We build spraying equipment for small farms and orchards and sell it through dealers, who also repair it. They are asking for a six-rotor spraying drone that one person can take to the field in a van.

1. It carries 10 L (10 kg) of spray liquid. Take-off mass is at most 30 kg; empty and without batteries, at most 15 kg.
2. Packed for transport, it fits in 1,100 x 1,000 x 650 mm. One person makes it ready to fly in three minutes, without tools.
3. It flies on two of the packs that our dealers stock: 6S, 22.2 V, 16 Ah, 190 x 76 x 65 mm, 1.95 kg, with 150 A plugs. They are changed without tools.
4. With a full tank it hovers for at least 8 minutes and lands with 20% of the charge left.
5. For gusts it has twice its full weight in thrust, for three seconds.
6. It sprays at least 4 L/min, in an even band at least 3 m wide from 2 m up.
7. The tank is filled from a can, through an opening of at least 80 mm.
8. It works from 0 to 45 °C among dust and pesticides, and is hosed down every day.
9. A short circuit in one rotor's wiring must not stop the other rotors.
10. It survives landings at three times its full weight, spread evenly over its landing gear.
11. A dealer can replace a damaged arm with hand tools.
12. We expect to sell 3,000 a year. Parts and assembly should cost no more than 2,200 euros, without batteries.

Processes and suppliers are open.

# The design

## What the rotors must lift

I plan for 17 kg with batteries and an empty tank, so 27 kg full. Each rotor then holds 27 x 9.81 / 6 = 44 N in the hover. Landings at three times the weight put 795 N on the gear.

The propeller decides the flight time. At 608 mm its disc is 0.29 m², and 44 N needs about 350 W ideally. At 60% overall efficiency that is about 580 W from the battery. All six, with pump and electronics, draw 80 A at 44.4 V. Using 80% of 16 Ah gives 12.8 / 80 h = 9.6 minutes. A 508 mm propeller needs a fifth more power and gives 8.0 minutes, with no reserve. Motors on a radius of 703.5 mm also stand 703.5 mm apart, which leaves 95 mm between the discs.

The packs are joined in series. In parallel, the main leads would carry 160 A in the hover. Their sum can hide a weak pack: 42 V may be 24 V and 18 V, and the second is then down to 3 V a cell. A thin wire from the copper link between the packs therefore gives the power module the voltage of each. The flight controller lands once either stays under 21 V, or 3.5 V a cell, for five seconds, so that a three-second gust doesn't set it off.

## Two metres open, under one metre packed

Open, the aircraft is 2,015 mm across its blades, so the arms must fold. Folding them down would swing the spray nozzles, which reach 243 mm below the tubes' axes, into the skids and the plumbing under the tank. I fold them sideways instead, by 111 degrees about vertical pivots 331 mm out. Each tube then snaps into a clip on the next arm's hinge. The blades turn back along the tubes. Packed size is about 961 x 860 x 570 mm, over the rotors' navigation lights and the satellite receiver.

## A hinge without play

At hover speed, about 3,900 rpm, a rotor gives 44 N; at 6,198 rpm it gives 44 x (6,198 / 3,900)² = 111 N. That puts 111 x 0.3725 = 41 N m into the hinge. A simple latch would leave this to the two pivot lugs, 39 mm apart: about 1 kN on each, and 0.1 mm of play there becomes 1 mm at the rotor.

A sleeve nut therefore screws over both halves of the hinge, and its cone squeezes them together. It comes off after about three turns and slides back along the tube.

Inboard is a 35 mm octagonal 6063-T6 extrusion with 2 mm walls. At the body it sees 111 x 0.534 = 59 N m; over the 1,800 mm³ section modulus of the walls alone that is 33 MPa. A tapped hole can triple it to about 100 MPa, under the alloy's yield of 170 MPa. Lands 4.6 mm thick give the M3 threads their depth. Outboard is a bought carbon tube of 30 x 28 mm, at 34 N m / 639 mm³ = 53 MPa. In aluminium the six tubes would weigh 0.2 kg more.

## One body for six arms

Two carbon plates with spacers need no mould, but they need separate arm clamps, a board housing and many screws. At 3,000 a year and this cost limit, one PA6-GF30 moulding does better. It holds the six sockets, a sealed bay for the distribution board and the bosses for legs and canopy. Straps pass over and under each arm in turn, so the two mould halves form the sockets without six slides. The outer wall is 3 mm and the ribs are 1.2 mm at their tips.

## Power units in the downwash

Speed controllers in the body would put their heat in a closed box and send three phase wires down every arm. Each controller sits in a finned A380 pod under its motor instead. A 0.8 mm pad of 3 W/m K over about 850 mm² carries the heat at 0.3 K/W. At 18,000 of each a year, pod, motor seat, bell and hub are die-cast, then machined where they fit other pieces.

The motor is a bought 6215 set of 180 rpm/V. The hover takes about 500 W / 408 rad/s = 1.2 N m, against a rated 1.3 N m; full thrust takes 3.1 N m, against a peak of 3.3 N m, and twice the weight only 2.4 N m. The lower of its two 6900 bearings carries the 111 N of thrust and 34 N of preload, against about 320 N allowed, a quarter of its static rating.

Each controller holds 25 A for good and 62 A for three seconds. Each arm has its own 60 A fuse on the distribution board. There is no main fuse, as it would stop all rotors at once.

## Tank, batteries and legs

The tank is blow-moulded HDPE with 3 mm walls. Its flange bolts to brackets on the four legs, and the batteries lie on top under hook-and-loop straps, reached from the front. Their plugs hang from a holder on the right rear leg. Sprung contacts alone would leave them to the shaking and the weight of their leads, and either plug working loose would stop all six rotors. A 10 mm hook-and-loop strap therefore runs over the holder and under both plugs, between their leads. The threads for both caps are moulded rings welded on the necks. Inserts sit in blind pockets, so no screw pierces the wall. The filler neck is 94 mm wide inside.

The legs are 20 x 1.5 mm aluminium tubes, splayed 20 degrees to skids 518 mm apart. A hard landing puts 795 / 4 = 199 N on each. The lever to the socket's mouth is 130 mm, so 26 N m / 375 mm³ = 69 MPa, even without help from the tank.

A bought diaphragm pump of 5 L/min and 3.5 bar hangs under the tank. It feeds four 110 degree nozzles under the two side and two rear rotors, where the downwash carries the spray down.

## Wires inside, hoses outside

Two power wires and a throttle lead run through each arm, past the hinge and through the carbon tube. Rubber plugs close both ends of this path. The 8 mm hoses are tied under the arms, where they can be replaced. Foam seals close the canopy and the board bay.

## Building and repairing it

The body gets its inserts, board and bay cover, then legs and skids, then inner arms and hinges. Motors, controllers and tubes are built up as complete outer arms on the bench and pinned to the hinges. Tank and pump follow as one unit, then hoses, avionics and canopy; propellers and batteries come last.

To change an outer arm, the dealer removes the canopy and avionics deck, unplugs the arm and draws its leads out, then takes out the pivot bolt. A spray arm's hose comes off as well. An inner arm comes out after its four root screws, two of them reached from below. This is slower than a plug at the hinge, but keeps the arm's connectors out of the spray.

## Check against the brief

1. Payload and mass: 27 kg full, of 30, and 13.1 kg empty without batteries, of 15, by the parts' masses. Met. A 10 L filling line isn't in the model yet; it must be found with measured water and marked on the tank.
2. Packed size: 961 x 860 x 570 mm, within 1,100 x 1,000 x 650. Met. No tools are needed; the three minutes are to be tested.
3. Batteries: the stocked packs fit, 153 mm side by side on a 172 mm plate, with straps and hand plugs. Met.
4. Hover: 9.6 minutes calculated. To be tested.
5. Thrust: 2.5 times the weight calculated. To be tested, as six controllers at 62 A draw up to 372 A through 150 A plugs for those three seconds.
6. Spray: the pump is rated at 5 L/min. Flow at the nozzles and the band are to be tested; the nozzles stand 352, 704 and 352 mm apart across the track, so the middle may get less. If it does, the two rear nozzles need larger tips.
7. Filling: 94 mm, over the 80 asked. Met.
8. Washing, dust, chemicals and 0 to 45 °C: to be tested.
9. Short circuit: each arm is fused separately. That a fuse clears before the battery voltage dips too far is to be tested.
10. Landing: the leg is at 69 MPa, against a yield of 170. Sockets and body are to be tested.
11. Arm repair: screws, bolts, plugs and cable ties. Met.
12. Cost: not costed, so not shown; parts and assembly have to be priced against 2,200 euros before release. The moulded body, the die-cast power units and six equal arms serve it.

Weak spots: the motor's rated torque is only just above the hover's; its windings must be measured in a full hover at 45 °C, and need a taller stator if they overheat. The outlet elbow is 47 mm above the floor, so landing needs level ground and short grass. The buyer has yet to be asked about that; longer legs could raise it, as the packed height leaves 80 mm. The nylon hinges need a fatigue test when wet, together with the tapped inner arms. The packs are in series, so losing one stops the aircraft, and in flight that drops up to 27 kg. The strap under the plugs and the reading of each pack guard against a loose plug and a weak pack, but not against a pack that fails at once. This stays open: it takes a parachute, or packs in parallel with motors wound for 22 V, and the buyer must choose.

design.py (build123d, millimetres) builds the pieces and their assembly, and ends with product, the parts list, where each made piece names the folder of its shop programs. Its other words: bodies: what moves as one, the first standing still; joins: how the copies of a body hold; joints: a tree, each at 0 in the pose drawn; stops: copies that meet at the end of a range; cables: drawn only; order: each copy with the way it comes from, and how far; show: about six seconds of the product at work; slings: cloth or cord fast to two bodies; limbs: a latch, tab or flap that bends as part of its piece; carries: the load of its use; yearly: how many are made in a year; spec: the ratings, loads, sizes and flows of such a product; drives: what moves each axis; tools: tool points with their payload; balances: it walks, flies, swims or balances. Part 1 of 5:

FILE: design.py
"""Folding six-rotor spraying drone with a 10 L tank. The nose points to -y, the filler to +y."""
import functools
import math

from build123d import *


# ---- Axes
ARMS, ARM_PITCH = range(6), 60
ARM_Z = 465  # the plane of the arms, over the floor
ROTOR_R = 703.5
PIVOT_U, PIVOT_V = 331, 23  # fold pivot: out along the arm, and beside it
FOLD = 111
REACH = ROTOR_R - PIVOT_U
CLIP_V, CLIP_SWING, CLIP_PARKED = -37, (-154, 48), -140
BLADE_BOLT_R, BLADE_FOLD, BLADE_STOPS = 26, 93.2, (102, 111.5)
HUB_TURN = (88, 88.5, 92, 88, 88, 90.5)  # how each rotor stands to its tube
NUT_BACK = (58, 3, 68, 68, 182, 168)  # how far each sleeve nut is slid back from its seat
SPRAY_ARMS = range(4)

# ---- Draft, as rise over run
CORE_DRAFT, DRAFT, CAST_DRAFT = (math.tan(math.radians(angle)) for angle in (0.6, 1.5, 2.5))
SHUT_OFF = math.tan(math.radians(3))  # where steel shuts on steel

# ---- Inside corners of the mouldings: between walls, and in small pockets
BODY_BLEND, WALL_BLEND, POCKET_BLEND, GROOVE_BLEND = 1.4, 1, 0.8, 0.3

# ---- Screws: clearance holes, heat-set inserts (d, length)
M3_CLEAR, M4_CLEAR, TAPPING_PILOT, WASHER_T = 3.4, 4.5, 2.3, 0.8
M3_INSERT, M4_INSERT = (4, 5), (5, 8)
TUBE_PLAY = 0.3  # on the diameter, at the tight end of a moulded bore that slides on stock tube or extrusion

# ---- Body; z from the plane of the arms
OUTLINE_QUARTER = [(170, 33), (137, 64), (113, 131), (46, 170)]
BODY_FACE = OUTLINE_QUARTER[0][0]
BODY_TOP, BODY_KNEE, BODY_BOTTOM, BODY_CHAMFER = 30, -30, -48, 10
BODY_WALL, RIB_TOP, RIB = 3, 27, 1.2
CELL_WALL, PLINTH_INSET, LEG_HOLE_DEPTH, LEG_BOSS_D = 2.2, 21, 9.5, 11
RING_RIBS, SIDE_RIB, SOCKET_RIB = (104, 123), 35, 5.4
FLANK_RIB_X, FLANK_RIB_Y = 134, 108
BAY_FLAT = 82
BAY_POSTS = [(84, angle) for angle in (30, 150, 210, 330)]  # radius, angle
BOARD_SEAT = -38
SOCKET_STEPS = (85, 106, 126, 142, 164)  # straps lie under and over the arm in turn, as no slide runs at 60 degrees
SOCKET_PLAY, STRAP_WALL = 0.1, 1.8
ROOT_SCREWS = [(95, -1), (116, 1), (134, -1), (149, 1)]  # along the arm, from above or below
CANOPY_SCREW_R = 159
NOSE_BOSS, NOSE_BOSS_L = (32, 13), 19  # x, z
NOSE_PORT_X, TAIL_PORT_X, WIRE_PORT_Z, WIRE_PORT_D = 14, 5.5, 12, 8

# ---- Canopy: each tier is a spherical cap (apex, radius) inside a crease line
SEAL_W, SEAL_T, SEAL_GAP = 4, 1.8, 1.2  # width, free thickness, and as squeezed
CANOPY_RIM, CANOPY_WALL, CREASE_SLOPE = BODY_TOP + SEAL_GAP, 2, 0.9
WING_DOME, REAR_DOME, FRONT_DOME, SPINE_DOME = (60, 700), (66.5, 600), (69.5, 520), (77, 440)
SPINE_CREASE = [(47, -190), (61, -125), (68, -60), (69, 0), (66, 60), (59, 125), (46, 190)]
FRONT_CREASE = [(103, -190), (117, -100), (125, -28), (50, 12)]
REAR_CREASE = [(118, -70), (122, 30), (101, 46), (90, 105), (73, 190)]
CANOPY_SEAT, CANOPY_BOSS_D, CANOPY_HEAD_ROOM = 37.5, 9, 6.6
TIER_STEP = 0.2  # inside the skirt
CANOPY_SLOT = 4.4  # each screw's hole is that long toward the middle, as canopy and body shrink differently
PUCK_Y, PUCK_D, PUCK_SEAT, PUCK_H, PUCK_TOP_D = 36, 68, 83, 22, 32
PUCK_SCREWS = [(0, -7), (22, 50), (-22, 50)]
PUCK_SCREW_SEAT, PUCK_PARTING = 79, 78

# ---- Nose, tail light, deck, distribution board
NOSE_W, NOSE_DEPTH, NOSE_LOW, NOSE_HIGH, NOSE_WALL = 98, 34, -12, 32, 2.2
NOSE_FIELD_W, NOSE_FIELD_START, NOSE_FIELD_DEPTH = 46, 6, 1.2  # the sunken field on its top
LAMP_D, LAMP_L, CAMERA_D, CAMERA_Z = 20, 8, 14, 10
LAMP_RING, LAMP_RING_Z, LAMP_GROOVE_W = (17, 2), 3, 2.7  # O-ring: bore, cord
DECK_T, DECK_FLAT, DECK_HOLE, DECK_CORNER, DECK_SLOT = 2, 84, 30, 10, (20, 8)
DECK_SLOTS = [(sx * 58, y) for sx in (-1, 1) for y in (-14, 14)]
BOARD_T, BOARD_FLAT, BOARD_HOLE, BOARD_SCREW_HOLE, TERMINAL_PINS = 1.6, 79, 24, 3.2, 4.43
XT60, XT60_U, XT60_POLE, PLUG_NOSE = (15.8, 8.2, 11), 58, 3.6, 6
THROTTLE_AT, LOOM_AT, MODULE_AT, PUMP_AT, HEADER_H = (62, 19), (0, -22), (-22, 24), (-30, -22), (8.5, 16.5)  # on the board; small and large plugs
TERMINAL_AT = [(26, 18), (26, -18)]  # minus and plus
TERMINAL_H, LUG_T, LUG_REACH, LUG_BARREL = 8, 1.5, 14, 11
LUGS = [Pos(*at) for at in TERMINAL_AT]
LEAD_PORTS = [tuple((lug * Pos(LUG_REACH, 0)).position)[:2] for lug in LUGS]
COVER_DEPTH, COVER_WALL, COVER_SEAT, LEAD_PORT_D, MAIN_LEAD = 24, 2, 13.6, 10, 6.5  # under the board; the main leads are of 10 mm2
COVER_RIM, COVER_FLANGE, BAY_SEAL_W = BOARD_SEAT - BOARD_T - BODY_BOTTOM + SEAL_GAP, (86, 2.6), 3  # the flange that closes the bay: how far under the board, its flat and thickness
RISERS = {"meter": ((6, -2), 3), "radars": ((-6, -1), 3), "aerial 1": ((0, 7), 3), "aerial 2": ((6, 4), 3), "pump": ((0, -7), 4), "tap": ((4.5, 9), 2)}  # leads through the cover's middle: place, diameter
AVIONICS = {"Flight controller": ((0, -50), (72, 46, 16)), "Power module": ((-32, 46), (44, 32, 14)), "Receiver": ((32, 46), (44, 26, 12))}  # place, size

# ---- Inner arm, collar and fold hinge; x of the hinge runs from the pivot
ARM_AF, ARM_WALL, ARM_END = 35, 2, -15
ARM_LAND, ARM_LAND_W = 4.6, 6  # the wall under the screws
ARM_L, ROOT_SEAT = PIVOT_U + ARM_END - SOCKET_STEPS[0], ARM_AF / 2 + BODY_WALL
COLLAR_D, COLLAR_L, COLLAR_RIBS = 53, 16, 44
SLEEVE_AF, SLEEVE_START = 40.4, -66
HINGE_SCREWS, PLUG_X, PLUG_D = (-51, -22), -36.5, 13
LUG_OUT, LUG_R, LUG_BACK, KNUCKLE_R, SLOT_START = 21.5, 7.5, -17, 6.8, -9
PIVOT_HOLE, CLIP_HOLE, CLIP_PLAY, SCREW_PAD, NUT_GAP = 5.2, 4.2, 0.2, 0.8, 3
FOUR_SIDES = ((0, 1), (1, 0), (0, -1), (-1, 0))
LUG_POCKETS = [[(-14.5, 21), (-7, 23), (-7, 28), (-14.5, 28)], [(-14, 13.5), (-12.5, 11.5), (-5.5, 18.5), (-6.8, 21), (-14, 19)], [(-11, 10), (-6, 4), (-2.2, 16.2), (-4.2, 17.2)],
               [(-3.8, 2), (4.5, 2), (4.5, 16.4), (-0.2, 15.6)]]
SOCKET_START, TUBE_START, BUTT_X, THREAD_END, CONE_END, PAD_END, SOCKET_END = -4, 5, 7, 29, 46, 56, 66
THREAD_D, THREAD_PITCH, THREAD_DEPTH, THREAD_FLANK, GROOVE_FLOOR = 42, 6, 1.4, 30, 1.6
GROOVE_X, NUT_SEAT = BUTT_X - 0.5, BUTT_X + NUT_GAP  # where the groove starts toward +y, and where the nut's mouth stands as its cone touches
CONE_D = (THREAD_D - 2 * THREAD_DEPTH, 36.6)  # NUT_GAP of further travel closes it by 0.45
NUT_THREAD_L, NUT_RELIEF, NUT_GROOVE_FLOOR, THREAD_PLAY = 12, 10, 3, 0.2
NUT_MINOR, NUT_MAJOR = (d + 2 * THREAD_PLAY for d in (CONE_D[0], THREAD_D))
SOCKET_D, SOCKET_SEAT, HORN_Y = 34, 17.1, 6
TUBE_D, TUBE_BORE, TUBE_L = 30, 28, 330
INDEX_X, INDEX_PIN, INDEX_HOLE, SOCKET_LANDS = 38, (3, 6), 3.05, (0, 120, 240)  # a dowel clocks the tube in its socket, and three lands centre it for the glue
NUT_L, NUT_D, NUT_NECK_D, NUT_FLUTES, NUT_KNURLS = 62, (48, 46.6), 39, 24, 36
EAR_R, EAR_Z = 6, (4.2, 10.2)
CLIP_T, CLIP_H, CLIP_WAIST, CLIP_RIB, CLIP_JAW = 10, 19, 13, 1.4, 2.4
CLIP_THROAT, JAW_ROOT, JAW_TIP, JAW_FLARE, JAW_LIFT = 27.5, 11, 13, 24, 4.7  # root and tip lie that far behind and before the tube's axis; the tube takes 30 N to pass the lips
# The folded tube passes the next hinge at this angle and this distance from its clip bolt.
TUBE_ANGLE = FOLD - ARM_PITCH
FOLDED_AXIS = Vector(PIVOT_U, PIVOT_V) + Vector(0, -PIVOT_V).rotate(Axis.Z, FOLD)
CLIP_REACH = (FOLDED_AXIS.rotate(Axis.Z, -ARM_PITCH) - Vector(PIVOT_U, CLIP_V)).dot(Vector(0, -1).rotate(Axis.Z, TUBE_ANGLE))

# ---- Motor pod; origin where the motor's axis meets the tube's
POD_R, POD_TOP, POD_FLOOR, POD_BOTTOM, POD_WALL, POD_SPLIT = 37, 12, -16.5, -19, 2, -0.5
FIN_TIP, FIN_T, FIN_PITCH = -25, 1.5, 5
CLAMP_START, CLAMP_R, CLAMP_W, CLAMP_EAR = -88, 18, 24.5, 5.5
TUBE_END = TUBE_START + TUBE_L - REACH
CLAMP_SCREWS = [(x, sy * 20.5) for x in (-83, -73) for sy in (1, -1)]
RETAINER_X, RETAINER_SEAT = -60, -22  # a screw from below enters the tube's second index hole, and sets the motor upright
CAP_HOLE, CAP_RINGS = (-62, 2.5), 2  # in the clamp cap: the small hole on top (x, d), and how many of its ribs run right round
SEAT_SCREW_R, SEAT_SCREW_Z = 31, -18
SEAT_SCREW_ANGLES = (45, 135, 225, 315)
NOZZLE_SCREWS = [(0, 14.2), (0, -14.2)]  # the nozzle face: two M3 holes 28.4 apart
ESC_SCREWS, ESC_THREAD, NOZZLE_THREAD = [(10.5, 25), (10.5, -25), (-22.5, -12)], 5.5, 5.3
SNOUT_X, SNOUT_W, WINDOW_W, WINDOW_Z = 46, 36, 29, (-13, -1)
ESC_R, ESC_NOTCH, ESC_BOSS_D, ESC_SEAT = 32, 5.5, 6.4, POD_FLOOR + 3  # the soldered ends under the board stand 2 proud at most
PAD_T, PAD_GAP, PAD_AT, PAD_SIZE, PAD_HOLE = 1, 0.8, (10.5, 0), (27, 35, 3), 6  # free and squeezed, on a plateau under the bridge: 0.3 K/W
PHASE_PITCH, CANS = 11.4, [(x, side * y) for x, y in ((-13.6, 5.4), (-13.2, 16.2)) for side in (1, -1)]  # the half bridges, and the four capacitors that carry their ripple
POWER_PADS, THROTTLE_PAD, PHASE_PADS = [(-26, XT60_POLE), (-26, -XT60_POLE)], (-21.4, 0), [(PAD_AT[0], row * PHASE_PITCH) for row in (-1, 0, 1)]
POWER_WIRE, PHASE_WIRE, THROTTLE_WIRE, THROTTLE_Z = 3.4, 3, 2.4, 6  # the first two of 2.5 mm2
NOTCH_W, NOTCH_FLOOR, PLUG_T, PLUG_SQUEEZE, PLUG_SLIT = 16, -6, 4, 0.3, 0.2  # the wires' way into the pod, and the rubber plugs at both ends of an arm
WIRE_PLUG_HOLES = [((XT60_POLE, 0), POWER_WIRE), ((-XT60_POLE, 0), POWER_WIRE), ((0, THROTTLE_Z), THROTTLE_WIRE)]
SEAT_T, SEAT_RIM, BEARING_TUBE_D = 3, 19, 28
BEARING, BEARING_Z, BEARING_LAND, BEARING_SHOULDER = (10, 22, 6), (15, 34), 13.8, 19  # 6900: bore, outside, width
BEARING_TOP, BEARING_SEAT = BEARING_Z[1] + BEARING[2], BEARING[1] - 0.01  # a light press fit
STATOR_D, STATOR_Z, STATOR_H, STATOR_SLOTS, MAGNETS = 62, 23.5, 15, 24, 28
STATOR_SHOULDER, PHASE_PORT = 15.5, (21.3, 0, 8.5)  # x, y, d
BELL_D, RING_BORE, RING_Z, BELL_TOP = 69.4, 66.4, (20.5, 42), 47
BELL_SPIGOT, BELL_LOW, BELL_WEB, BELL_LAND, BELL_GROOVE, BELL_BLADES = RING_BORE - 0.04, 39, 2, 6.6, (42.8, 45.3), 8
VENT_CUTTER, VENT_REACH = 40, 27.5  # the fan's outlets in the rim's groove, 280 mm2 in all: the cutter's diameter, and the radius that it reaches
SHAFT_HEAD, SHAFT_END, CIRCLIP_GROOVE, CIRCLIP_T = (12, 1.5), 12, (9.6, 1.1), 1
CIRCLIP_Z = BEARING_Z[0] - CIRCLIP_T  # the groove's lower flank, on which the circlip bears under preload and thrust
JOURNAL_D, PRESS = BEARING[0] - 0.02, 0.05  # it slides through both inner rings, and is that much thicker in the bell
WAVE_WASHER, WAVES, WAVE_FREE, WAVE_GAP = (13.6, 10.2, 0.2), 3, 0.85, 0.4  # outside, bore, thickness; it takes up the bearings' play and width tolerance, and preloads both

# ---- Propeller
HUB_PCD, HUB_D, HUB_W, HUB_FOOT, HUB_T, PLATE_T = 18, 30, 16, 1.5, 4, 3
HUB_SCREW_ANGLES = (45, 135, 225, 315)
ROOT_R, ROOT_T, POST_W, SPINE_W, SPINE_H, BOLT_PAD_D = 12, 6.5, 20, 6.4, 1.2, 10
BUSH_D, BUSH_PRESS, BUSH_PLAY, ROOT_HOLE = 8, 0.02, 0.03, 8.2  # the bush bears the blade's pull, 1.9 kN at full speed, in double shear
BUSH_FLANGE, BUSH_NOSE, BUSH_THREAD, BUSH_SHORT = (10, 1), (6, 3.5), 10.5, 0.3  # diameter and length; its shoulder stays that far short of the plate
SHIM = (16, ROOT_HOLE, 0.5)  # outside, bore, thickness
HUB_FACE = BELL_TOP + HUB_FOOT + HUB_T
BLADE_Z, PLATE_Z = HUB_FACE + SHIM[2] + ROOT_T / 2, HUB_FACE + 2 * SHIM[2] + ROOT_T
BLADE_L, BLADE_TIP_R, BLADE_LAND, BLADE_PITCH, BLADE_AXIS = 278, 7, 0.7, 224, 0.43  # the last: the bolt's place on the chord
BLADE_CHORDS = (19, 32, 43, 45, 43.5, 41.5, 39, 36.5, 34, 31.5, 29, 27, 24.5, 22, 18)
BLADE_SPANS = [1 + 20 * row for row in range(len(BLADE_CHORDS))]
BLADE_THICK, BLADE_NECK = (4.4, 1.6), (1.8, 0.9)  # at the root and the tip, and what the first rows have more
BLADE_ROOT_TWIST = (0, 7, 15, 19)  # the first rows; the rest follow the pitch
BLADE_CAMBER = (0, 0.01, 0.025, 0.033)  # of the chord, in the first rows and from there on

# ---- Landing gear
SPLAY, LEG_Y, LEG_D, LEG_WALL = 20, 68, 20, 1.5
SKID_X, SKID_L, SKID_SLEEVE_D, SKID_SLEEVE_L = 259, 504, 27, 70
SKID_Z = SKID_SLEEVE_D / 2
LEG_TOP = ARM_Z + BODY_BOTTOM
LEG_SPAN = (LEG_TOP - SKID_Z) / math.cos(math.radians(SPLAY))  # from the skid's axis to the body
LEG_TOP_X = SKID_X - LEG_SPAN * math.sin(math.radians(SPLAY))
FITTING_D, FITTING_L, LEG_STOP, LEG_BOLT, FITTING_FLAT = 26, 48, 13, 36, 13.5
LEG_FLANGE, LEG_FLANGE_T = (-25, 16, 24), 4  # inner x, outer x, half width
LEG_SCREWS = [(x, sy * 18.5) for x in (-19, -2) for sy in (1, -1)]
TEE_L, CROSS_HOLE = 40, 4.2
BRACKET_L, BRACKET_BOLT, SHELF_T, TANK_BOLT = 32, 21, 4, (161, 20)  # the tank bolts: x, and y from the leg
PLUG_HOLDER_AT, PLUG_HOLDER_L, AS150 = 340, 24, (30, 14, 24)  # along the leg; a battery socket of the AS150U class
AS150_AT, AS150_POLE = [(0, 24), (0, 42)], 8  # the second is turned round, so that its minus stands beside the first one's plus
LINK_D, LINK_LEG, SOLDER_CUP = 5, 7, 5  # the copper bar that joins those two poles
PLUG_STRAP_W = 10  # the leads of the two plugs leave 11.5 between them

# ---- Tank; z from its parting line. A hull is a list of planes (point, outward normal), mirrored in x
TANK_Z, TANK_WALL, TANK_DECK, KEEL_Z, SUMP_Z = 215, 3, 47, -86, -112
TANK_SIDE, TANK_ENDS, KEEL_W, KEEL_Y = 152, (-168, 306), 92, (-146, 214)
SHOULDER_Z, SHOULDERS, TANK_BLEND, NECK_BLEND = 70, [(-108, -12), (12, 104)], 4, 2
TANK_FLANGE, TANK_FLANGE_T = (168, 102), 4
TANK_BOLTS = [(sx * TANK_BOLT[0], sy * LEG_Y + side * TANK_BOLT[1]) for sx in (1, -1) for sy in (1, -1) for side in (1, -1)]
BRACKET_AT = (TANK_Z + TANK_FLANGE_T / 2 - SKID_Z) / math.cos(math.radians(SPLAY))  # along the leg
BRACKET_X = SKID_X - BRACKET_AT * math.sin(math.radians(SPLAY))
FILLER_Y, FILLER_D, FILLER_TOP, FILLER_PITCH = 238, 106, 76, 5
CAP_D, CAP_H, CAP_WALL, CAP_GRIPS = 118, 24, 2.6, 12
CAP_GASKET_T, OUTLET_GASKET_T, GASKET_GAP = 2.4, 2, 1.6  # foam and rubber when free, and both as squeezed
VENT_D, VENT_H, TETHER_W, TETHER_T, TETHER_R, TETHER_RIM = 26, 5, 13, 1.5, 3, 5
TETHER_OUT, TETHER_LOW = CAP_D / 2 + 3, TANK_DECK + 4 + NECK_BLEND - FILLER_TOP - GASKET_GAP
OUTLET_D, OUTLET_Z, OUTLET_BORE, OUTLET_PITCH = 40, -128, 25, 4
OUTLET_CAP_H, OUTLET_WALL, OUTLET_BOSS, BIG_HOSE, HOSE = 15, 2.6, (23, 10), 12, 8  # the boss: diameter, and depth from the cap's floor
PIPE_THREAD, ELBOW_AXIS, ELBOW_REACH, ELBOW_BORE = (16.66, 1.337, 8), 18, 30, 8.4  # G3/8: diameter, pitch, length
STRETCH = 0.98  # rubber rings are cut to this share of what they grip
TETHER_BORE, TETHER_EYE = FILLER_D - 1.5, VENT_D + 0.3  # tight on the neck, free on the vent
VENT_BEAD, VENT_LIP_W, VENT_HOLE, VENT_ROOM = 1, 14, 2.5, VENT_D - 5  # two lips keep the tether on
# Neck threads, two turns each: the neck's diameter, pitch, the ridge's height and its width at the root, radial play, and the floor of the cap's groove
FILLER_THREAD, OUTLET_THREAD = (FILLER_D, FILLER_PITCH, 2, 2.7, 0.45, 2), (OUTLET_D, OUTLET_PITCH, 1.6, 2.2, 0.3, 1.6)
FILLER_START, OUTLET_START, NECK_TURNS, NECK_FLANK = FILLER_TOP - 17, OUTLET_Z + 3.5, 2, 15  # where each ridge starts
CAP_RELIEF, RELIEF_DEEPER = 1.5, 0.2  # its length in pitches, and how far it passes the thread's floor
GATE_FLAT = 0.5  # the depth of a flat on each neck's thread, which keeps the gate's stub off the cap
RING_WALL = 2.5  # each thread is moulded on a ring that is spin-welded round its neck, as a blow mould has no split inserts here
FILLER_NECK, OUTLET_NECK = (TANK_DECK + 4 + NECK_BLEND, FILLER_TOP), (SUMP_Z - NECK_BLEND, OUTLET_Z)  # from the foot to the mouth
FILLER_BORE, DRAIN_BORE = ((d + 2 * play, d + 2 * (high + play)) for d, _, high, _, play, _ in (FILLER_THREAD, OUTLET_THREAD))  # of the caps: minor and major diameter
CAP_GASKET, OUTLET_GASKET, STRAINER_RIM = (FILLER_BORE[1] + 0.9, FILLER_D - 14), (DRAIN_BORE[1], 29), (28.5, 1.5)  # outside, inside; the rim's diameter and thickness
TRAY_W, TRAY_Y, TRAY_T = 172, (-125, 108), 2
TRAY_SCREWS = [(-55, 99), (55, 99)]
TRAY_LOCK = (0, -143)
BATTERY, BATTERY_Y, STRAP_Y, STRAP_W, STRAP_T, STRAP_PAIR = (76, 190, 65), -5, (-60, 50), 25, 2, 9
BATTERY_PAD, BATTERY_PAD_R, BATTERY_PAD_Y = (144, 16, 1.5), 3, (-88, 80)
PUMP_Y, PUMP_FEET = 108, [(sx * 32, y) for sx in (1, -1) for y in (42, 92)]
RADAR_Y, RADAR_SCREWS, RADAR_PLATE_T = -112, [(sx * 33, y) for sx in (1, -1) for y in (-92, -132)], 2
RADAR, RADAR_PITCH, RADAR_PLATE_W, RADAR_FRONT, RADAR_DROP, RADAR_BEND_R, RADAR_CORNER = (54, 54, 18), 30, 82, -152, 62, 2, 4
RADAR_BACK = RADAR_SCREWS[0][1] + 8
BARB_L, BARB_R, HOSE_WALL, HOSE_GAP, EAR_CLAMP = 13, (4.75, 5.4), 1.5, 8, (5.5, 0.6)  # shank and crest; band width and thickness
PUMP_AXIS, PUMP_FOOT_T, PUMP_BARB, PUMP_PLATE_T, PUSH_IN = -28, 4, 38, 2, 23  # the last: how deep a 12 mm hose goes into its port
METER_X, METER_L, METER_SCREW_Y, METER_THREAD = PUMP_BARB + HOSE_GAP, 74, 10, 8
METER_SCREWS = [(METER_X + METER_L / 2, side * METER_SCREW_Y) for side in (1, -1)]
WELL_NUT = (8, 7.5, 10, 2)  # closed-end M4 insert: knurled shank d, length, flange d, flange height
SHOULDER_INSERTS = [(sx * 109, sy * 68) for sx in (1, -1) for sy in (1, -1)]

# ---- Nozzles, hoses and ties
DROP_D, DROP_WALL, DROP_L, MOUNT_T, MOUNT_L = 14, 1, 160, 3.5, 32
NOZZLE_L, NOZZLE_PORT = 42, (26, -16)
TIE_W, TIE_T, TEE_D, TEE_ARM = 3.6, 1.2, 15, 21
ARM_TIES = {"white": [(2, 232), (2, 260), (4, 210), (4, 260), (5, 204), (5, 256)], "black": [(0, 232), (1, 232), (3, 232)]}
ARM_TIE_EYE, TUBE_TIE_X, TUBE_TIE_EYE = 25, 235, (TUBE_D + HOSE) / 2 + 0.2
AERIAL_ARMS, AERIAL_U, AERIAL_L, AERIAL_DROP = (4, 5), 200, 64, 125  # its foot along the arm, and the whip that hangs from it
LEAD_TIES, LEAD_TIE_EYE = [(1, 180, 0), (1, 310, 0), (2, 262, -50)], 14  # leg, height on it, angle round it
TEE_LEGS, TEE_AT = (2, 0), 300  # the hose tees stand this far up the rear legs
SMALL_PUSH_IN, PUMP_TEE_ARM = 16, 32  # how deep an 8 mm hose goes into its port, and the reach of the pump tee's 12 mm branch

CUT = Mode.SUBTRACT
ON_BASE, UNDER_TOP = (Align.CENTER, Align.CENTER, Align.MIN), (Align.CENTER, Align.CENTER, Align.MAX)
UP, DOWN = (0, 0, 1), (0, 0, -1)


# ======================================================================= Shapes that many pieces use

def polar(radius, angle):
    return radius * math.cos(math.radians(angle)), radius * math.sin(math.radians(angle))


def facing(at, way):
    """A place whose z axis points along way."""
    return Plane(at, z_dir=way).location


def regular(sides, across_flats):
    """A regular polygon with a flat toward +x."""
    return [polar(across_flats / 2 / math.cos(math.pi / sides), (k + 0.5) * 360 / sides) for k in range(sides)]


def rectangle(x0, x1, y0, y1):
    return [(x0, y0), (x1, y0), (x1, y1), (x0, y1)]


def inset(points, by):
    """An anticlockwise polygon with every side moved inward."""
    corners = [Vector(*p) for p in points]
    inward = [Vector(0, 0, 1).cross(b - a).normalized() for a, b in zip(corners, corners[1:] + corners[:1])]
    return [tuple(c + (m + n) * (by / (1 + m.dot(n))))[:2] for c, m, n in zip(corners, inward[-1:] + inward, inward)]


def polyhedron(*rings):
    """A solid with flat sides through rings of corners."""
    sides = [[a[k - 1], a[k], b[k], b[k - 1]] for a, b in zip(rings, rings[1:]) for k in range(len(a))]
    solid = Solid(Shell([Face(Wire.make_polygon(corners)) for corners in (rings[0], *sides, rings[-1])]))
    return solid.fix()


def stack(*levels, plane=Plane.XY):
    """A solid through polygons with parallel sides, each given as (height, points)."""
    return plane * polyhedron(*[[(x, y, z) for x, y in points] for z, points in levels])


def drafted(points, start, end, draft=CORE_DRAFT, plane=Plane.XY):
    """A polygon extruded from start to end, and narrowing on the way."""
    return stack((start, points), (end, inset(points, draft * abs(end - start))), plane=plane)


def parted(points, half, draft=CORE_DRAFT, plane=Plane.XY):
    """A polygon extruded to both sides of a parting line."""
    ends = inset(points, draft * half)
    return stack((-half, ends), (0, points), (half, ends), plane=plane)


def turned(*profile, axis=Axis.Z):
    """A solid of revolution from (radius, place along the axis) points."""
    out = Vector(1, 0, 0) if abs(axis.direction.X) < 0.5 else Vector(0, 1, 0)
    out = (out - axis.direction * out.dot(axis.direction)).normalized()
    return Solid.revolve(Face(Wire.make_polygon([axis.position + out * r + axis.direction * s for r, s in profile])), 360, axis)


def pin(at, way, d, length, draft=0.0):
    """A round pin or hole of diameter d at its start, narrowing along way."""
    if draft:
        return Solid.make_cone(d / 2, d / 2 - draft * length, length, Plane(at, z_dir=way))
    return Solid.make_cylinder(d / 2, length, Plane(at, z_dir=way))


def tapped(at, way, d, depth):
    """A blind metric hole: the thread to depth, the tap drill three pitches deeper."""
    pitch = {3: 0.5, 4: 0.7}[d]
    core, end = (d - pitch) / 2, depth + 3 * pitch
    return turned((0, 0), (d / 2, 0), (d / 2, depth), (core, depth), (core, end), (0, end + 0.6 * core), axis=Axis(at, way))


def sharp_edges(solid, inside=False):
    """The edges at which a solid's faces meet in an outside corner, or in an inside one."""
    normals = {}
    for face in solid.faces():
        for edge in face.edges():
            normals.setdefault(edge, []).append(face.normal_at(edge @ 0.5))
    return ShapeList(edge for edge, (a, *b) in normals.items() if b and a.get_angle(b[0]) > 20 and (a.cross(b[0]).dot(edge % 0.5) < 0) == inside)


def blended(pocket, radius, *mouths):
    """A pocket with round corners; its edges stay sharp in the planes where it opens."""
    edges = sharp_edges(pocket)
    for mouth in mouths:
        edges = edges.filter_by(lambda edge: abs(mouth.to_local_coords(edge @ 0.5).Z) > 0.01)
    return pocket.fillet(radius, edges)


def mirrored(half):
    """A polygon from its half at x > 0, listed from -y to +y."""
    return [*half, *[(-x, y) for x, y in reversed(half)]]


OUTLINE = mirrored([*[(x, -y) for x, y in reversed(OUTLINE_QUARTER)], *OUTLINE_QUARTER])
ROUND_ARMS = [Rot(0, 0, ARM_PITCH * k) for k in ARMS]
ALONG_X = Plane.YZ  # sections in (y, z), stacked along x
ALONG_Y = Plane.XZ  # sections in (x, z), stacked along -y
LEG_PADS = [Rot(0, 0, turn) * Pos(LEG_TOP_X, sy * LEG_Y) for turn, sy in ((0, 1), (0, -1), (180, -1), (180, 1))]
LEG_INSERTS = [pad * Pos(x, y) for pad in LEG_PADS for x, y in LEG_SCREWS]


# ======================================================================= Body

def body_hull(wall=0):
    """The outside of the body, or with a wall the room inside it."""
    knee = wall + DRAFT * (BODY_TOP - BODY_KNEE)
    return stack((BODY_BOTTOM, inset(OUTLINE, knee + BODY_CHAMFER + wall / 6)), (BODY_KNEE + wall / 4, inset(OUTLINE, knee)), (BODY_TOP, inset(OUTLINE, wall)))


def rib(start, end, tip, root, thick=RIB):
    """A straight rib that thickens from its tip to its root."""
    run = Vector(*end) - Vector(*start)
    return Pos(*start) * Rot(0, 0, math.degrees(math.atan2(run.Y, run.X))) * drafted(rectangle(0, run.length, -thick / 2, thick / 2), tip, root, -CORE_DRAFT)


def lattice(tip, root):
    """The bay's wall, the sockets' cheeks, the web of ribs at nose and tail, and the ribs through the leg bosses."""
    far, tilt, bay_rib = 1.1 * BODY_FACE, math.tan(math.radians(ARM_PITCH / 2)), BAY_FLAT + CELL_WALL - RIB / 2
    (inner_x, inner_y), (outer_x, outer_y) = (LEG_TOP_X + LEG_SCREWS[1][0], LEG_Y + LEG_SCREWS[1][1]), (LEG_TOP_X + LEG_SCREWS[2][0], LEG_Y + LEG_SCREWS[2][1])
    by_slanted_arm = [*[((u, 0), (u, u * tilt)) for u in RING_RIBS], ((BAY_FLAT, SIDE_RIB), (far, SIDE_RIB))]
    quarter = [*[[tuple(Vector(*end).rotate(Axis.Z, ARM_PITCH))[:2] for end in ends] for ends in by_slanted_arm],
               *[((y * tilt, y), (far, y)) for y in (outer_y, FLANK_RIB_Y)], ((inner_x, inner_y), (inner_x, outer_y)), ((outer_x, 0), (outer_x, outer_y)), ((bay_rib, SIDE_RIB), (bay_rib, inner_y)),
               ((BAY_FLAT - CELL_WALL, inner_y), (FLANK_RIB_X + RIB / 2, inner_y)), ((FLANK_RIB_X, 0), (FLANK_RIB_X, inner_y + RIB / 2)), ((FLANK_RIB_X - 0.3, inner_y - 0.3), (FLANK_RIB_X + 15, inner_y + 15))]
    with BuildPart() as ribs:
        add(drafted(regular(6, 2 * (BAY_FLAT + CELL_WALL)), tip, root, -CORE_DRAFT))
        add([rib((0, 0), polar(far, ARM_PITCH * k), tip, root, ARM_AF + 2 * (SOCKET_PLAY + BODY_WALL)) for k in ARMS])
        add(rib((0, -far), (0, far), tip, root))
        add([rib(*[(sx * x, sy * y) for x, y in ends], tip, root) for ends in quarter for sx in (1, -1) for sy in (1, -1)])
    return ribs.part


def plinth(wall=0):
    """The field at the tail whose cells open downward; with a wall, what stands round it."""
    shoulder, corner = inset(OUTLINE, PLINTH_INSET - wall)[6:8]
    foot = polar(Vector(*shoulder).dot(Vector(*polar(1, ARM_PITCH))), ARM_PITCH)
    return drafted([(0, 0), foot, corner, (-corner[0], corner[1]), (-foot[0], foot[1])], BODY_BOTTOM, BODY_WALL / 2 if wall else -BODY_WALL / 2, CORE_DRAFT)


def window_lean(height):
    """How far a window's end has leaned out at a height over the arm's axis: more across the arm, where it shuts on the next window's steel."""
    across = min(height, ARM_AF / 2 + SOCKET_PLAY)
    return SHUT_OFF * across + DRAFT * (height - across)


def socket_window(step, side):
    """The steel that forms one length of an arm socket, coming from above (side 1) or below. The last one passes the body's wall, and shuts with its flanks too."""
    (flat, facet), far = regular(8, ARM_AF + 2 * SOCKET_PLAY)[0], BODY_TOP - BODY_BOTTOM
    start, end = (*SOCKET_STEPS, BODY_FACE + 10)[step:step + 2]
    mouth = flat + (SHUT_OFF if end > BODY_FACE else CORE_DRAFT) * (far + facet)
    section = mirrored([(facet, -side * flat), (flat, -side * facet), (mouth, side * far)])
    heights = (-flat, flat, far)
    inner_end = [(start - window_lean(z), side * z) for z in heights] if step else [(start - DRAFT * (z + flat), side * z) for z in (-flat, far)]  # the first is the arm's stop
    flank = [*inner_end, *[(end + window_lean(z), side * z) for z in reversed(heights)]]
    return drafted(section, 0, 2 * BODY_FACE, 0, ALONG_X) & drafted(flank, -ARM_AF, ARM_AF, 0, ALONG_Y)


def strap_pockets(step, side):
    """Three cells behind a socket's strap; the root screw's head sits in the middle one."""
    flat, edge = ARM_AF / 2, BODY_TOP if side > 0 else BODY_BOTTOM
    margin = STRAP_WALL + window_lean(abs(edge))
    start, end = SOCKET_STEPS[step] + margin * bool(step), SOCKET_STEPS[step + 1] - margin
    with BuildPart() as cells:
        for y0, y1 in ((-flat, -SOCKET_RIB - RIB / 2), (SOCKET_RIB + RIB / 2, flat)):
            add(drafted(rectangle(start, end, y0, y1), edge, 0))
        add(drafted(rectangle(start, min(end, CANOPY_SCREW_R - 4.5), RIB / 2 - SOCKET_RIB, SOCKET_RIB - RIB / 2), edge, 0))
        add(drafted(regular(8, 2 * ROOT_SEAT), 0, BODY_FACE, 0, ALONG_X), mode=CUT)
    return [blended(cell, POCKET_BLEND, Plane.XY.offset(edge)) for cell in cells.solids()]


def root_screw_hole(u, side):
    return pin((u, 0, side * ROOT_SEAT), (0, 0, -side), M3_CLEAR, BODY_WALL - SOCKET_PLAY)


def bay_room():
    """The central bay above the distribution board, less the posts that carry deck and board."""
    with BuildPart() as bay:
        add(drafted(regular(6, 2 * BAY_FLAT), RIB_TOP, BOARD_SEAT))
        add([pin((*polar(*post), RIB_TOP), DOWN, 8, RIB_TOP - BOARD_SEAT, -CORE_DRAFT) for post in BAY_POSTS], mode=CUT)
        add([Rot(0, 0, angle) * drafted(rectangle(r + 3, r + 12, -1, 1), RIB_TOP, BOARD_SEAT, -CORE_DRAFT) for r, angle in BAY_POSTS], mode=CUT)
    return blended(bay.part, WALL_BLEND, Plane.XY.offset(RIB_TOP), Plane.XY.offset(BOARD_SEAT))


def socket_steel():
    """What opens into one arm's socket from above, and what from below."""
    flat, facet = regular(8, ARM_AF - 2 * (ARM_WALL - 2 * PLUG_SQUEEZE))[0]  # the root plug passes, and the arm's end stops round it
    wire_notch = drafted([(-facet, -flat), (facet, -flat), (flat, -facet), (flat + 0.6, BODY_TOP), (-flat - 0.6, BODY_TOP), (-flat, -facet)], BAY_FLAT - 3, SOCKET_STEPS[0] + 2, 0, ALONG_X)
    above, below = ([*[socket_window(step, side) for step in steps], *[root_screw_hole(u, way) for u, way in ROOT_SCREWS if way == side]] for side, steps in ((1, (0, 2, 4)), (-1, (1, 3))))
    return [*above, wire_notch], below


def quarter_cells():
    """The cells between the ribs in the body's right rear quarter: those that open upward, and those that open downward."""
    floor = BODY_BOTTOM + BODY_WALL
    quarter = lambda low: Solid.make_box(BODY_FACE, BODY_FACE, RIB_TOP - low, Plane.XY.offset(low))
    with BuildPart() as upper:
        add(body_hull(BODY_WALL) & quarter(floor))
        add(plinth(CELL_WALL), mode=CUT)
        add([place * pin((0, 0, BODY_BOTTOM), UP, LEG_BOSS_D, LEG_HOLE_DEPTH + CELL_WALL, DRAFT) for place in LEG_INSERTS], mode=CUT)
        add(lattice(RIB_TOP, BODY_BOTTOM), mode=CUT)
    with BuildPart() as lower:
        add(plinth() & quarter(BODY_BOTTOM))
        add(lattice(BODY_BOTTOM, 0), mode=CUT)
    return [[blended(cell, BODY_BLEND, Plane.XY.offset(mouth)) for cell in cells.solids()] for cells, mouth in ((upper, RIB_TOP), (lower, BODY_BOTTOM))]


@functools.cache
def body_rooms():
    """What the upper and the lower half of the mould hollow out of the hull."""
    posts, post_core = [polar(*post) for post in BAY_POSTS], (RIB_TOP - BOARD_SEAT) / 2 - 1
    with BuildPart() as over_ribs:
        add(body_hull(BODY_WALL))
        split(bisect_by=Plane.XY.offset(RIB_TOP))
        add([turn * pin((CANOPY_SCREW_R, 0, BODY_TOP), DOWN, 9, BODY_TOP - ROOT_SEAT, -CORE_DRAFT) for turn in ROUND_ARMS], mode=CUT)
    cells_above, cells_below = ([Rot(0, 0, turn) * half for cell in cells for half in (cell, cell.mirror(Plane.YZ)) for turn in (0, 180)] for cells in quarter_cells())
    socket_above, socket_below = socket_steel()
    socket_above += [*strap_pockets(1, 1), *strap_pockets(3, 1), pin((CANOPY_SCREW_R, 0, BODY_TOP), DOWN, M3_INSERT[0], 9)]
    socket_below += [*strap_pockets(0, -1), *strap_pockets(2, -1)]
    above = [over_ribs.part, *cells_above, bay_room(), *[turn * room for turn in ROUND_ARMS for room in socket_above],
             *[cored_insert_hole((x, y, RIB_TOP), DOWN, post_core) for x, y in posts]]
    below = [*cells_below, drafted(regular(6, 2 * BAY_FLAT), BODY_BOTTOM, BOARD_SEAT, DRAFT), *[turn * room for turn in ROUND_ARMS for room in socket_below],
             *[cored_insert_hole((x, y, BOARD_SEAT), UP, post_core) for x, y in posts], *[place * pin((0, 0, BODY_BOTTOM), UP, M4_INSERT[0], LEG_HOLE_DEPTH) for place in LEG_INSERTS],
             *[Rot(0, 0, turn) * Pos(x, 0) * chamfer_flute() for x in range(-35, 36, 10) for turn in (0, 180)]]
    return above, below


def cored_insert_hole(at, way, depth):
    """The seat of a heat-set insert, cored on to keep its post hollow."""
    r, seat = M3_INSERT[0] / 2, M3_INSERT[1]
    return turned((0, 0), (r, 0), (r, seat), (r - 0.2, seat), (r - 0.2 - CORE_DRAFT * (depth - seat), depth), (0, depth), axis=Axis(at, way))


@functools.cache
def make_body():
    above, below = body_rooms()
    with BuildPart() as body:
        add(body_hull())
        for side in (1, -1):  # bosses for the nose housing
            x, z = side * NOSE_BOSS[0], NOSE_BOSS[1]
            add(pin((x, 2 - BODY_FACE, z), (0, -1, 0), 7.4, NOSE_BOSS_L + 2, DRAFT))
            fillet(body.edges(Select.NEW), BODY_BLEND)
            add(pin((x, -BODY_FACE - NOSE_BOSS_L, z), (0, 1, 0), TAPPING_PILOT, NOSE_BOSS_L), mode=CUT)
        for side, x in ((-1, NOSE_PORT_X), (1, TAIL_PORT_X)):
            add(pin((x, side * BODY_FACE, WIRE_PORT_Z), (0, -side, 0), WIRE_PORT_D, BODY_WALL + 1.5, DRAFT), mode=CUT)
        add(above, mode=CUT)
        add(below, mode=CUT)
    return body.part


def chamfer_flute():
    """One of the shallow flutes in the chamfer under nose and tail."""
    foot = BODY_FACE - DRAFT * (BODY_TOP - BODY_KNEE) - BODY_CHAMFER
    flute = stack((BODY_BOTTOM, rectangle(-1.6, 1.6, foot - 1.2, BODY_FACE)), (BODY_KNEE - 2, rectangle(-1.2, 1.2, foot + BODY_CHAMFER - 2.2, BODY_FACE)))
    return blended(flute, POCKET_BLEND, Plane.XY.offset(BODY_BOTTOM), Plane.XZ.offset(-BODY_FACE))


def make_canopy_seal():
    """A band of self-adhesive foam on the body's rim."""
    with BuildPart() as seal:
        with BuildSketch():
            Polygon(*OUTLINE, align=None)
            Polygon(*inset(OUTLINE, SEAL_W), align=None, mode=CUT)
        extrude(amount=SEAL_T)
    return seal.part


# ======================================================================= Canopy

def dome(apex, radius):
    """A whole sphere with its top at the apex; its poles and seam lie out of the way."""
    return Pos(0, 0, apex - radius) * Rot(0, 90, 0) * Solid.make_sphere(radius)


def dome_z(cap, x, y):
    return cap[0] - cap[1] + math.sqrt(cap[1] ** 2 - x * x - y * y)


def vault(cap, wall, step=0):
    """What lies under a dome and inside the canopy's skirt. Under the full wall a blend joins the two, and each tier steps in on the blend below."""
    hollow = wall == CANOPY_WALL
    skirt = wall + step * TIER_STEP * hollow
    with BuildPart() as form:
        with BuildSketch(Plane.XY.offset(CANOPY_RIM - 2 * bool(wall))) as rim:
            Polygon(*inset(OUTLINE, skirt - 0.17 * bool(wall)), align=None)
            fillet(rim.vertices(), 8 - skirt)
        with BuildSketch(Plane.XY.offset(CANOPY_RIM + 48)) as crown:
            Polygon(*inset(OUTLINE, skirt + 8), align=None)
            fillet(crown.vertices(), 8 - skirt)
        loft(ruled=True)
        add(dome(cap[0] - wall, cap[1] - wall), mode=Mode.INTERSECT)
        if hollow:
            fillet(form.faces().filter_by(GeomType.SPHERE).edges(), WALL_BLEND)
    return form.part


def tier(crease, lower, upper, wall, step=1, curved=False):
    """The raised field inside a crease that lies on the lower dome; its sides slope up to the upper dome."""
    def ring(z):
        half = [Vector(x - CREASE_SLOPE * (z - dome_z(lower, x, y) + wall) - wall * 0.5, y, z) for x, y in crease]
        half[0].Y, half[-1].Y = half[0].Y + wall * (half[0].Y > -BODY_FACE), half[-1].Y - wall
        other = [Vector(-p.X, p.Y, z) for p in reversed(half)]
        if curved:
            steps = list(range(len(half)))
            return Wire([Edge.make_spline(half, parameters=steps), Edge.make_line(half[-1], other[0]), Edge.make_spline(other, parameters=steps), Edge.make_line(other[-1], half[0])])
        return Wire.make_polygon(half + other)
    return Solid.make_loft([ring(BODY_TOP - 5), ring(upper[0] + 1)], ruled=True) & vault(upper, wall, step)


@functools.cache
def canopy_form(wall=0):
    """The outside of the canopy, or with a wall the room under it."""
    with BuildPart() as form:
        add(vault(WING_DOME, wall))
        add(tier(REAR_CREASE, WING_DOME, REAR_DOME, wall))
        add(tier(FRONT_CREASE, WING_DOME, FRONT_DOME, wall))
        add(tier(SPINE_CREASE, REAR_DOME, SPINE_DOME, wall, step=2, curved=True))
    return form.part


def canopy_posts():
    """What hangs under the canopy, up to the middle of its wall: posts for its six screws, and bosses for the puck."""
    posts = [turn * pin((CANOPY_SCREW_R, 0, BODY_TOP), UP, CANOPY_BOSS_D, 20, -DRAFT) & canopy_form(CANOPY_WALL / 2) for turn in ROUND_ARMS]
    return posts + [pin((x, y, dome_z(SPINE_DOME, x, y) - 1), DOWN, 6, 9, DRAFT) for x, y in PUCK_SCREWS]


@functools.cache
def make_canopy():
    with BuildPart() as canopy:
        add(canopy_form())
        add(canopy_form(CANOPY_WALL), mode=CUT)
        add(canopy_posts())
        fillet(canopy.edges(Select.NEW).filter_by_position(Axis.Y, -BODY_FACE, 2 * PUCK_Y), POCKET_BLEND)  # the rear two stand on a crease
        add([turn * pin((CANOPY_SCREW_R, 0, CANOPY_SEAT), UP, CANOPY_HEAD_ROOM, 15, -DRAFT) for turn in ROUND_ARMS], mode=CUT)
        with BuildSketch(Plane.XY.offset(BODY_TOP)):
            with PolarLocations(CANOPY_SCREW_R, len(ARMS)):
                SlotOverall(CANOPY_SLOT, M3_CLEAR)
        extrude(amount=CANOPY_SEAT - BODY_TOP, taper=-0.6, mode=CUT)
        add([pin((x, y, SPINE_DOME[0]), DOWN, TAPPING_PILOT, SPINE_DOME[0] - dome_z(SPINE_DOME, x, y) + 8.8) for x, y in PUCK_SCREWS], mode=CUT)
        add(pin((0, PUCK_Y, SPINE_DOME[0]), DOWN, WIRE_PORT_D, 6, DRAFT), mode=CUT)
    return canopy.part

def make_puck_base():
    """A ring that sits on the canopy's crown, with an ear toward the nose; z from the plane of the arms."""
    low, (ear_x, ear_y) = SPINE_DOME[0] - 9, PUCK_SCREWS[0]
    with BuildPart() as base:
        add(turned((PUCK_D / 2 + 0.6, low), (PUCK_D / 2 + 2.8, low), (PUCK_D / 2 + 3, PUCK_PARTING), (PUCK_D / 2 + 2.4, PUCK_SEAT + 1.5), (PUCK_D / 2 + 0.3, PUCK_SEAT + 1.5),
                   (PUCK_D / 2 + 0.2, PUCK_SEAT), (8, PUCK_SEAT), (8.1, PUCK_SEAT - 2), (PUCK_D / 2 + 0.2, PUCK_SEAT - 2), axis=Axis((0, PUCK_Y, 0), UP)))
        fillet(sharp_edges(base.part, inside=True).sort_by(Axis.Z)[0], WALL_BLEND)
        with BuildSketch(Plane.XY.offset(low)):
            with Locations((ear_x, ear_y)):
                Circle(5)
            Polygon((-4.4, ear_y - 2.3), (4.4, ear_y - 2.3), (10, PUCK_Y - PUCK_D / 2 - 0.4), (-10, PUCK_Y - PUCK_D / 2 - 0.4), align=None)
        extrude(amount=PUCK_SCREW_SEAT - low)
        for x, y in PUCK_SCREWS[1:]:
            add(pin((x, y, PUCK_SEAT - 1), DOWN, 10, PUCK_SEAT - 1 - low, DRAFT))
            fillet(base.edges(Select.NEW), WALL_BLEND)
            add(pin((x, y, PUCK_SCREW_SEAT - 2), UP, 6.2, 10, -DRAFT), mode=CUT)
        add([pin((x, y, low), UP, 3.2, PUCK_SCREW_SEAT - low) for x, y in PUCK_SCREWS], mode=CUT)
        add(dome(*SPINE_DOME), mode=CUT)
    return base.part


def nose_outline():
    half, cut = NOSE_W / 2, 9
    return mirrored([(half - 5, NOSE_LOW), (half, NOSE_LOW + 5), (half, NOSE_HIGH - cut - 4), (half - cut, NOSE_HIGH)])


def make_nose_housing():
    """A cup on the body's front wall with two lamp wells and the camera's window; z runs forward from that wall, y is up."""
    outline, well_floor = nose_outline(), NOSE_BOSS_L + NOSE_WALL
    with BuildPart() as nose:
        add(stack((0, outline), (NOSE_DEPTH - 4, inset(outline, 0.8)), (NOSE_DEPTH, inset(outline, 4))))
        hollow = stack((0, inset(outline, NOSE_WALL)), (NOSE_DEPTH - 5, inset(outline, NOSE_WALL + 0.8)), (NOSE_DEPTH - NOSE_WALL, inset(outline, 5)))
        add(blended(hollow, WALL_BLEND, Plane.XY), mode=CUT)
        half, floor = NOSE_FIELD_W / 2, NOSE_HIGH - NOSE_FIELD_DEPTH
        add(drafted(rectangle(-half - 1, half + 1, floor - NOSE_WALL - 0.8, NOSE_HIGH - 2), NOSE_DEPTH - 3, NOSE_FIELD_START - 2))
        add(drafted(mirrored([(half - 3, floor), (half, NOSE_HIGH + 0.5)]), NOSE_FIELD_START, NOSE_DEPTH, -DRAFT), mode=CUT)
        field = rectangle(-19, 19, NOSE_LOW + 7, NOSE_HIGH - 7)  # the sunken field between the lamps
        add(drafted(field, NOSE_DEPTH - 1, NOSE_DEPTH - 2 - NOSE_WALL, 0.5))
        add(blended(drafted(inset(field, 1), NOSE_DEPTH, NOSE_DEPTH - 2, 1), WALL_BLEND, Plane.XY.offset(NOSE_DEPTH)), mode=CUT)
        add(pin((0, CAMERA_Z, NOSE_DEPTH), DOWN, CAMERA_D + 0.3, 5, DRAFT), mode=CUT)
        for side in (1, -1):
            x, y = side * NOSE_BOSS[0], NOSE_BOSS[1]
            add(pin((x, y, NOSE_DEPTH - 1), DOWN, LAMP_D + 4.4, NOSE_DEPTH - 1 - NOSE_BOSS_L, DRAFT))
            fillet(nose.edges(Select.NEW), POCKET_BLEND)
            add(turned((0, well_floor), (LAMP_D / 2 - 1.2, well_floor), (LAMP_D / 2 - 1.1, NOSE_DEPTH - LAMP_L), (LAMP_D / 2 + 0.05, NOSE_DEPTH - LAMP_L),
                       (LAMP_D / 2 + 0.2, NOSE_DEPTH), (0, NOSE_DEPTH), axis=Axis((x, y, 0), UP)), mode=CUT)
            fillet(nose.edges(Select.LAST).sort_by(Axis.Z)[0], 2 * GROOVE_BLEND)
            add([pin((x, y, NOSE_BOSS_L), UP, 3.2, NOSE_WALL), pin((x - side * 6.2, y, NOSE_BOSS_L), UP, 3.6, NOSE_WALL)], mode=CUT)
            add(drafted(rectangle(x - 11, x + 11, y - 17, y - 14.6), NOSE_DEPTH - 1, NOSE_DEPTH + 1.5, 0.2))  # the brow under each lamp
    return nose.part


def make_deck():
    with BuildPart() as deck:
        with BuildSketch() as plate:
            Polygon(*regular(6, 2 * DECK_FLAT), align=None)
            fillet(plate.vertices(), DECK_CORNER)
            Circle(DECK_HOLE / 2, mode=CUT)
            with Locations(*DECK_SLOTS):
                SlotOverall(*DECK_SLOT, mode=CUT)
            with Locations(*[polar(*post) for post in BAY_POSTS]):
                Circle(M3_CLEAR / 2, mode=CUT)
        extrude(amount=DECK_T)
    return deck.part


def make_distribution_board():
    with BuildPart() as board:
        with BuildSketch():
            Polygon(*regular(6, 2 * BOARD_FLAT), align=None)
            Circle(BOARD_HOLE / 2, mode=CUT)
            with Locations(*[polar(*post) for post in BAY_POSTS]):
                Circle(BOARD_SCREW_HOLE / 2, mode=CUT)
            with PolarLocations(XT60_U, len(ARMS)):
                with GridLocations(0, 2 * XT60_POLE, 1, 2):
                    Circle(2.25, mode=CUT)
            with Locations(*TERMINAL_AT):
                with GridLocations(TERMINAL_PINS, TERMINAL_PINS, 3, 3):
                    Circle(0.925, mode=CUT)
                Circle(2.65, mode=CUT)
        extrude(amount=BOARD_T)
    return board.part


def make_board_cover():
    """A tray whose flange presses the bay's seal, and whose four posts clamp the distribution board; z = 0 is the board's underside."""
    (flat, thick), tray, rim = COVER_FLANGE, regular(6, 2 * BOARD_FLAT - 22), Plane.XY.offset(-COVER_RIM)
    with BuildPart() as cover:
        add(drafted(regular(6, 2 * flat), -COVER_RIM, -COVER_RIM - thick, DRAFT))
        add(blended(drafted(tray, -COVER_RIM, -COVER_DEPTH, 4 * DRAFT), COVER_WALL + WALL_BLEND, rim))
        for post in BAY_POSTS:
            add(turned((0, 0), (3.5, 0), (3.8, -COVER_RIM), (3.7, -COVER_SEAT), (0, -COVER_SEAT), axis=Axis((*polar(*post), 0), UP)))
        fillet(sharp_edges(cover.part, inside=True), WALL_BLEND)
        add(blended(drafted(inset(tray, COVER_WALL), -COVER_RIM, COVER_WALL - COVER_DEPTH, 4 * DRAFT), WALL_BLEND, rim), mode=CUT)
        add([pin((*polar(*post), -COVER_SEAT), UP, M3_CLEAR, COVER_SEAT, -CORE_DRAFT) for post in BAY_POSTS], mode=CUT)
        with Locations((0, 0, -COVER_DEPTH)):
            Cylinder(DECK_HOLE / 2, COVER_WALL, align=ON_BASE, mode=CUT)
            with Locations(*LEAD_PORTS):
                Cylinder(LEAD_PORT_D / 2, COVER_WALL, align=ON_BASE, mode=CUT)
    return cover.part


def make_bay_seal():
    """A band of self-adhesive foam on the cover's flange"""
    with BuildPart() as seal:
        with BuildSketch():
            Polygon(*regular(6, 2 * (BAY_FLAT + BAY_SEAL_W)), align=None)
            Polygon(*regular(6, 2 * BAY_FLAT), align=None, mode=CUT)
        extrude(amount=SEAL_T)
    return seal.part


# ======================================================================= Inner arm and fold hinge

def arm_holes():
    """The inner arm's tapped holes, as (place, way into the wall)."""
    flat, start = ARM_AF / 2, SOCKET_STEPS[0]
    at_root = [((u - start, 0, side * flat), (0, 0, -side)) for u, side in ROOT_SCREWS]
    at_hinge = [((PIVOT_U + x - start, y * flat, z * flat), (0, -y, -z)) for x in HINGE_SCREWS for y, z in FOUR_SIDES]
    return at_root + at_hinge


def arm_bore():
    """The extrusion's hollow, with a land under each row of screws."""
    flat, facet = regular(8, ARM_AF - 2 * ARM_WALL)[0]
    land, half = ARM_AF / 2 - ARM_LAND, ARM_LAND_W / 2
    side = [(flat, -facet), (flat, -half - 1), (land, -half), (land, half), (flat, half + 1), (flat, facet)]
    return [(x * c - y * s, x * s + y * c) for c, s in ((1, 0), (0, 1), (-1, 0), (0, -1)) for x, y in side]


def make_inner_arm():
    with BuildPart() as arm:
        with BuildSketch(ALONG_X):
            Polygon(*regular(8, ARM_AF), align=None)
            Polygon(*arm_bore(), align=None, mode=CUT)
        extrude(amount=ARM_L)
        add([pin(at, way, 3, ARM_LAND) for at, way in arm_holes()], mode=CUT)
    return arm.part


def root_plug_slits():
    """From each wire's hole out to the rim, as (start, end); the squeeze shuts them."""
    rim = ARM_AF / 2 - ARM_LAND + 1
    return [(at, tuple(Vector(*at).normalized() * rim)[:2]) for at, _ in WIRE_PLUG_HOLES]


def make_root_plug():
    """Keeps rain that enters at the open hinge out of the body. It is slipped over the three wires and pushed in from the bay; y is up."""
    with BuildPart() as plug:
        with BuildSketch():
            Polygon(*inset(arm_bore(), -PLUG_SQUEEZE), align=None)
            for (at, d), slit in zip(WIRE_PLUG_HOLES, root_plug_slits()):
                with Locations(at):
                    Circle(d / 2, mode=CUT)
                SlotArc(Edge.make_line(*slit), PLUG_SLIT, mode=CUT)
        extrude(amount=PLUG_T)
    return plug.part


def make_collar():
    """A ribbed rubber ring that grips the arm at the body's wall; z runs along the arm, y is up."""
    r, tongue, (flat, facet) = COLLAR_D / 2, BODY_WALL, regular(8, ARM_AF)[0]
    with BuildPart() as collar:
        add(turned((0, 0), (r, 0), (r - 0.3, COLLAR_L - 4), (r - 2.6, COLLAR_L), (0, COLLAR_L)))
        add(turned((20.6, 0), (r - 3, 0), (r - 3.3, COLLAR_L - 4), (20.9, COLLAR_L - 4)), mode=CUT)
        with PolarLocations(r, COLLAR_RIBS):
            add(drafted(rectangle(-1.2, 2, -0.85, 0.85), COLLAR_L, 2), mode=CUT)
        add(drafted(mirrored([(flat + SHUT_OFF * (y + facet), y) for y in (flat - 9, BODY_TOP)]), 0, -tongue))  # fills the socket's mouth up to the seal
        add(drafted(regular(8, STRETCH * ARM_AF), -tongue, COLLAR_L, 0), mode=CUT)
    return collar.part


def thread_body(start, *tail):
    """The sleeve thread's blank and the cone beyond it, about x."""
    r = THREAD_D / 2
    return turned((0, start), (r, start), (r, THREAD_END - 1.5), (CONE_D[0] / 2, THREAD_END), (CONE_D[1] / 2, CONE_END), *tail, axis=Axis.X)


def helical_groove(floor_r, floor_w, open_r, first, last, starts, pitch=THREAD_PITCH, flank=THREAD_FLANK):
    """Lengths of a thread's right-hand groove about z, between two angles; starts are their heights at angle 0."""
    floor, mouth = floor_w / 2, floor_w / 2 + abs(open_r - floor_r) * math.tan(math.radians(flank))
    section = Face(Wire.make_polygon([(floor_r, 0, -floor), (open_r, 0, -mouth), (open_r, 0, mouth), (floor_r, 0, floor)]))
    groove = Solid.sweep(section, Edge.make_helix(pitch, pitch * (last - first) / 360, floor_r), is_frenet=True)
    return [Pos(0, 0, start + pitch * first / 360) * Rot(0, 0, first) * groove for start in starts]


def thread_grooves(first, last, turns):
    """The groove of the hinge's thread, between two angles from +y about x."""
    starts = [GROOVE_X + turn * THREAD_PITCH for turn in turns]
    return [ALONG_X * groove for groove in helical_groove(THREAD_D / 2 - THREAD_DEPTH, GROOVE_FLOOR, THREAD_D / 2 + 0.5, first, last, starts)]


def lug_outline():
    nose = [(x, PIVOT_V + y) for x, y in (polar(LUG_R, angle) for angle in range(20, 91, 14))]
    return [(LUG_BACK, 12), (LUG_BACK + 11, -4), (LUG_BACK + 11, CLIP_V + EAR_R + 1.5), (BUTT_X, CLIP_V + EAR_R + 1.5), (BUTT_X, PIVOT_V), *nose[1:],
            (LUG_BACK + 3, PIVOT_V + LUG_R), (LUG_BACK, PIVOT_V + LUG_R - 3)]


def arm_room():
    """The hinge's bore for the inner arm, with a land under each row of screws, and the wires' way on."""
    with BuildPart() as bore:
        add(blended(drafted(regular(8, ARM_AF + TUBE_PLAY), ARM_END, SLEEVE_START, -CORE_DRAFT, ALONG_X), WALL_BLEND, ALONG_X.offset(ARM_END), ALONG_X.offset(SLEEVE_START)))
        add([Rot(90 * k, 0, 0) * drafted(rectangle(-3, 3, (ARM_AF + TUBE_PLAY) / 2, ARM_AF / 2 + 1), SLEEVE_START + 4, ARM_END, 0, ALONG_X) for k in range(4)], mode=CUT)
        add(drafted(regular(8, ARM_AF - 1.6), ARM_END, SLOT_START, CORE_DRAFT, ALONG_X))
    return bore.part
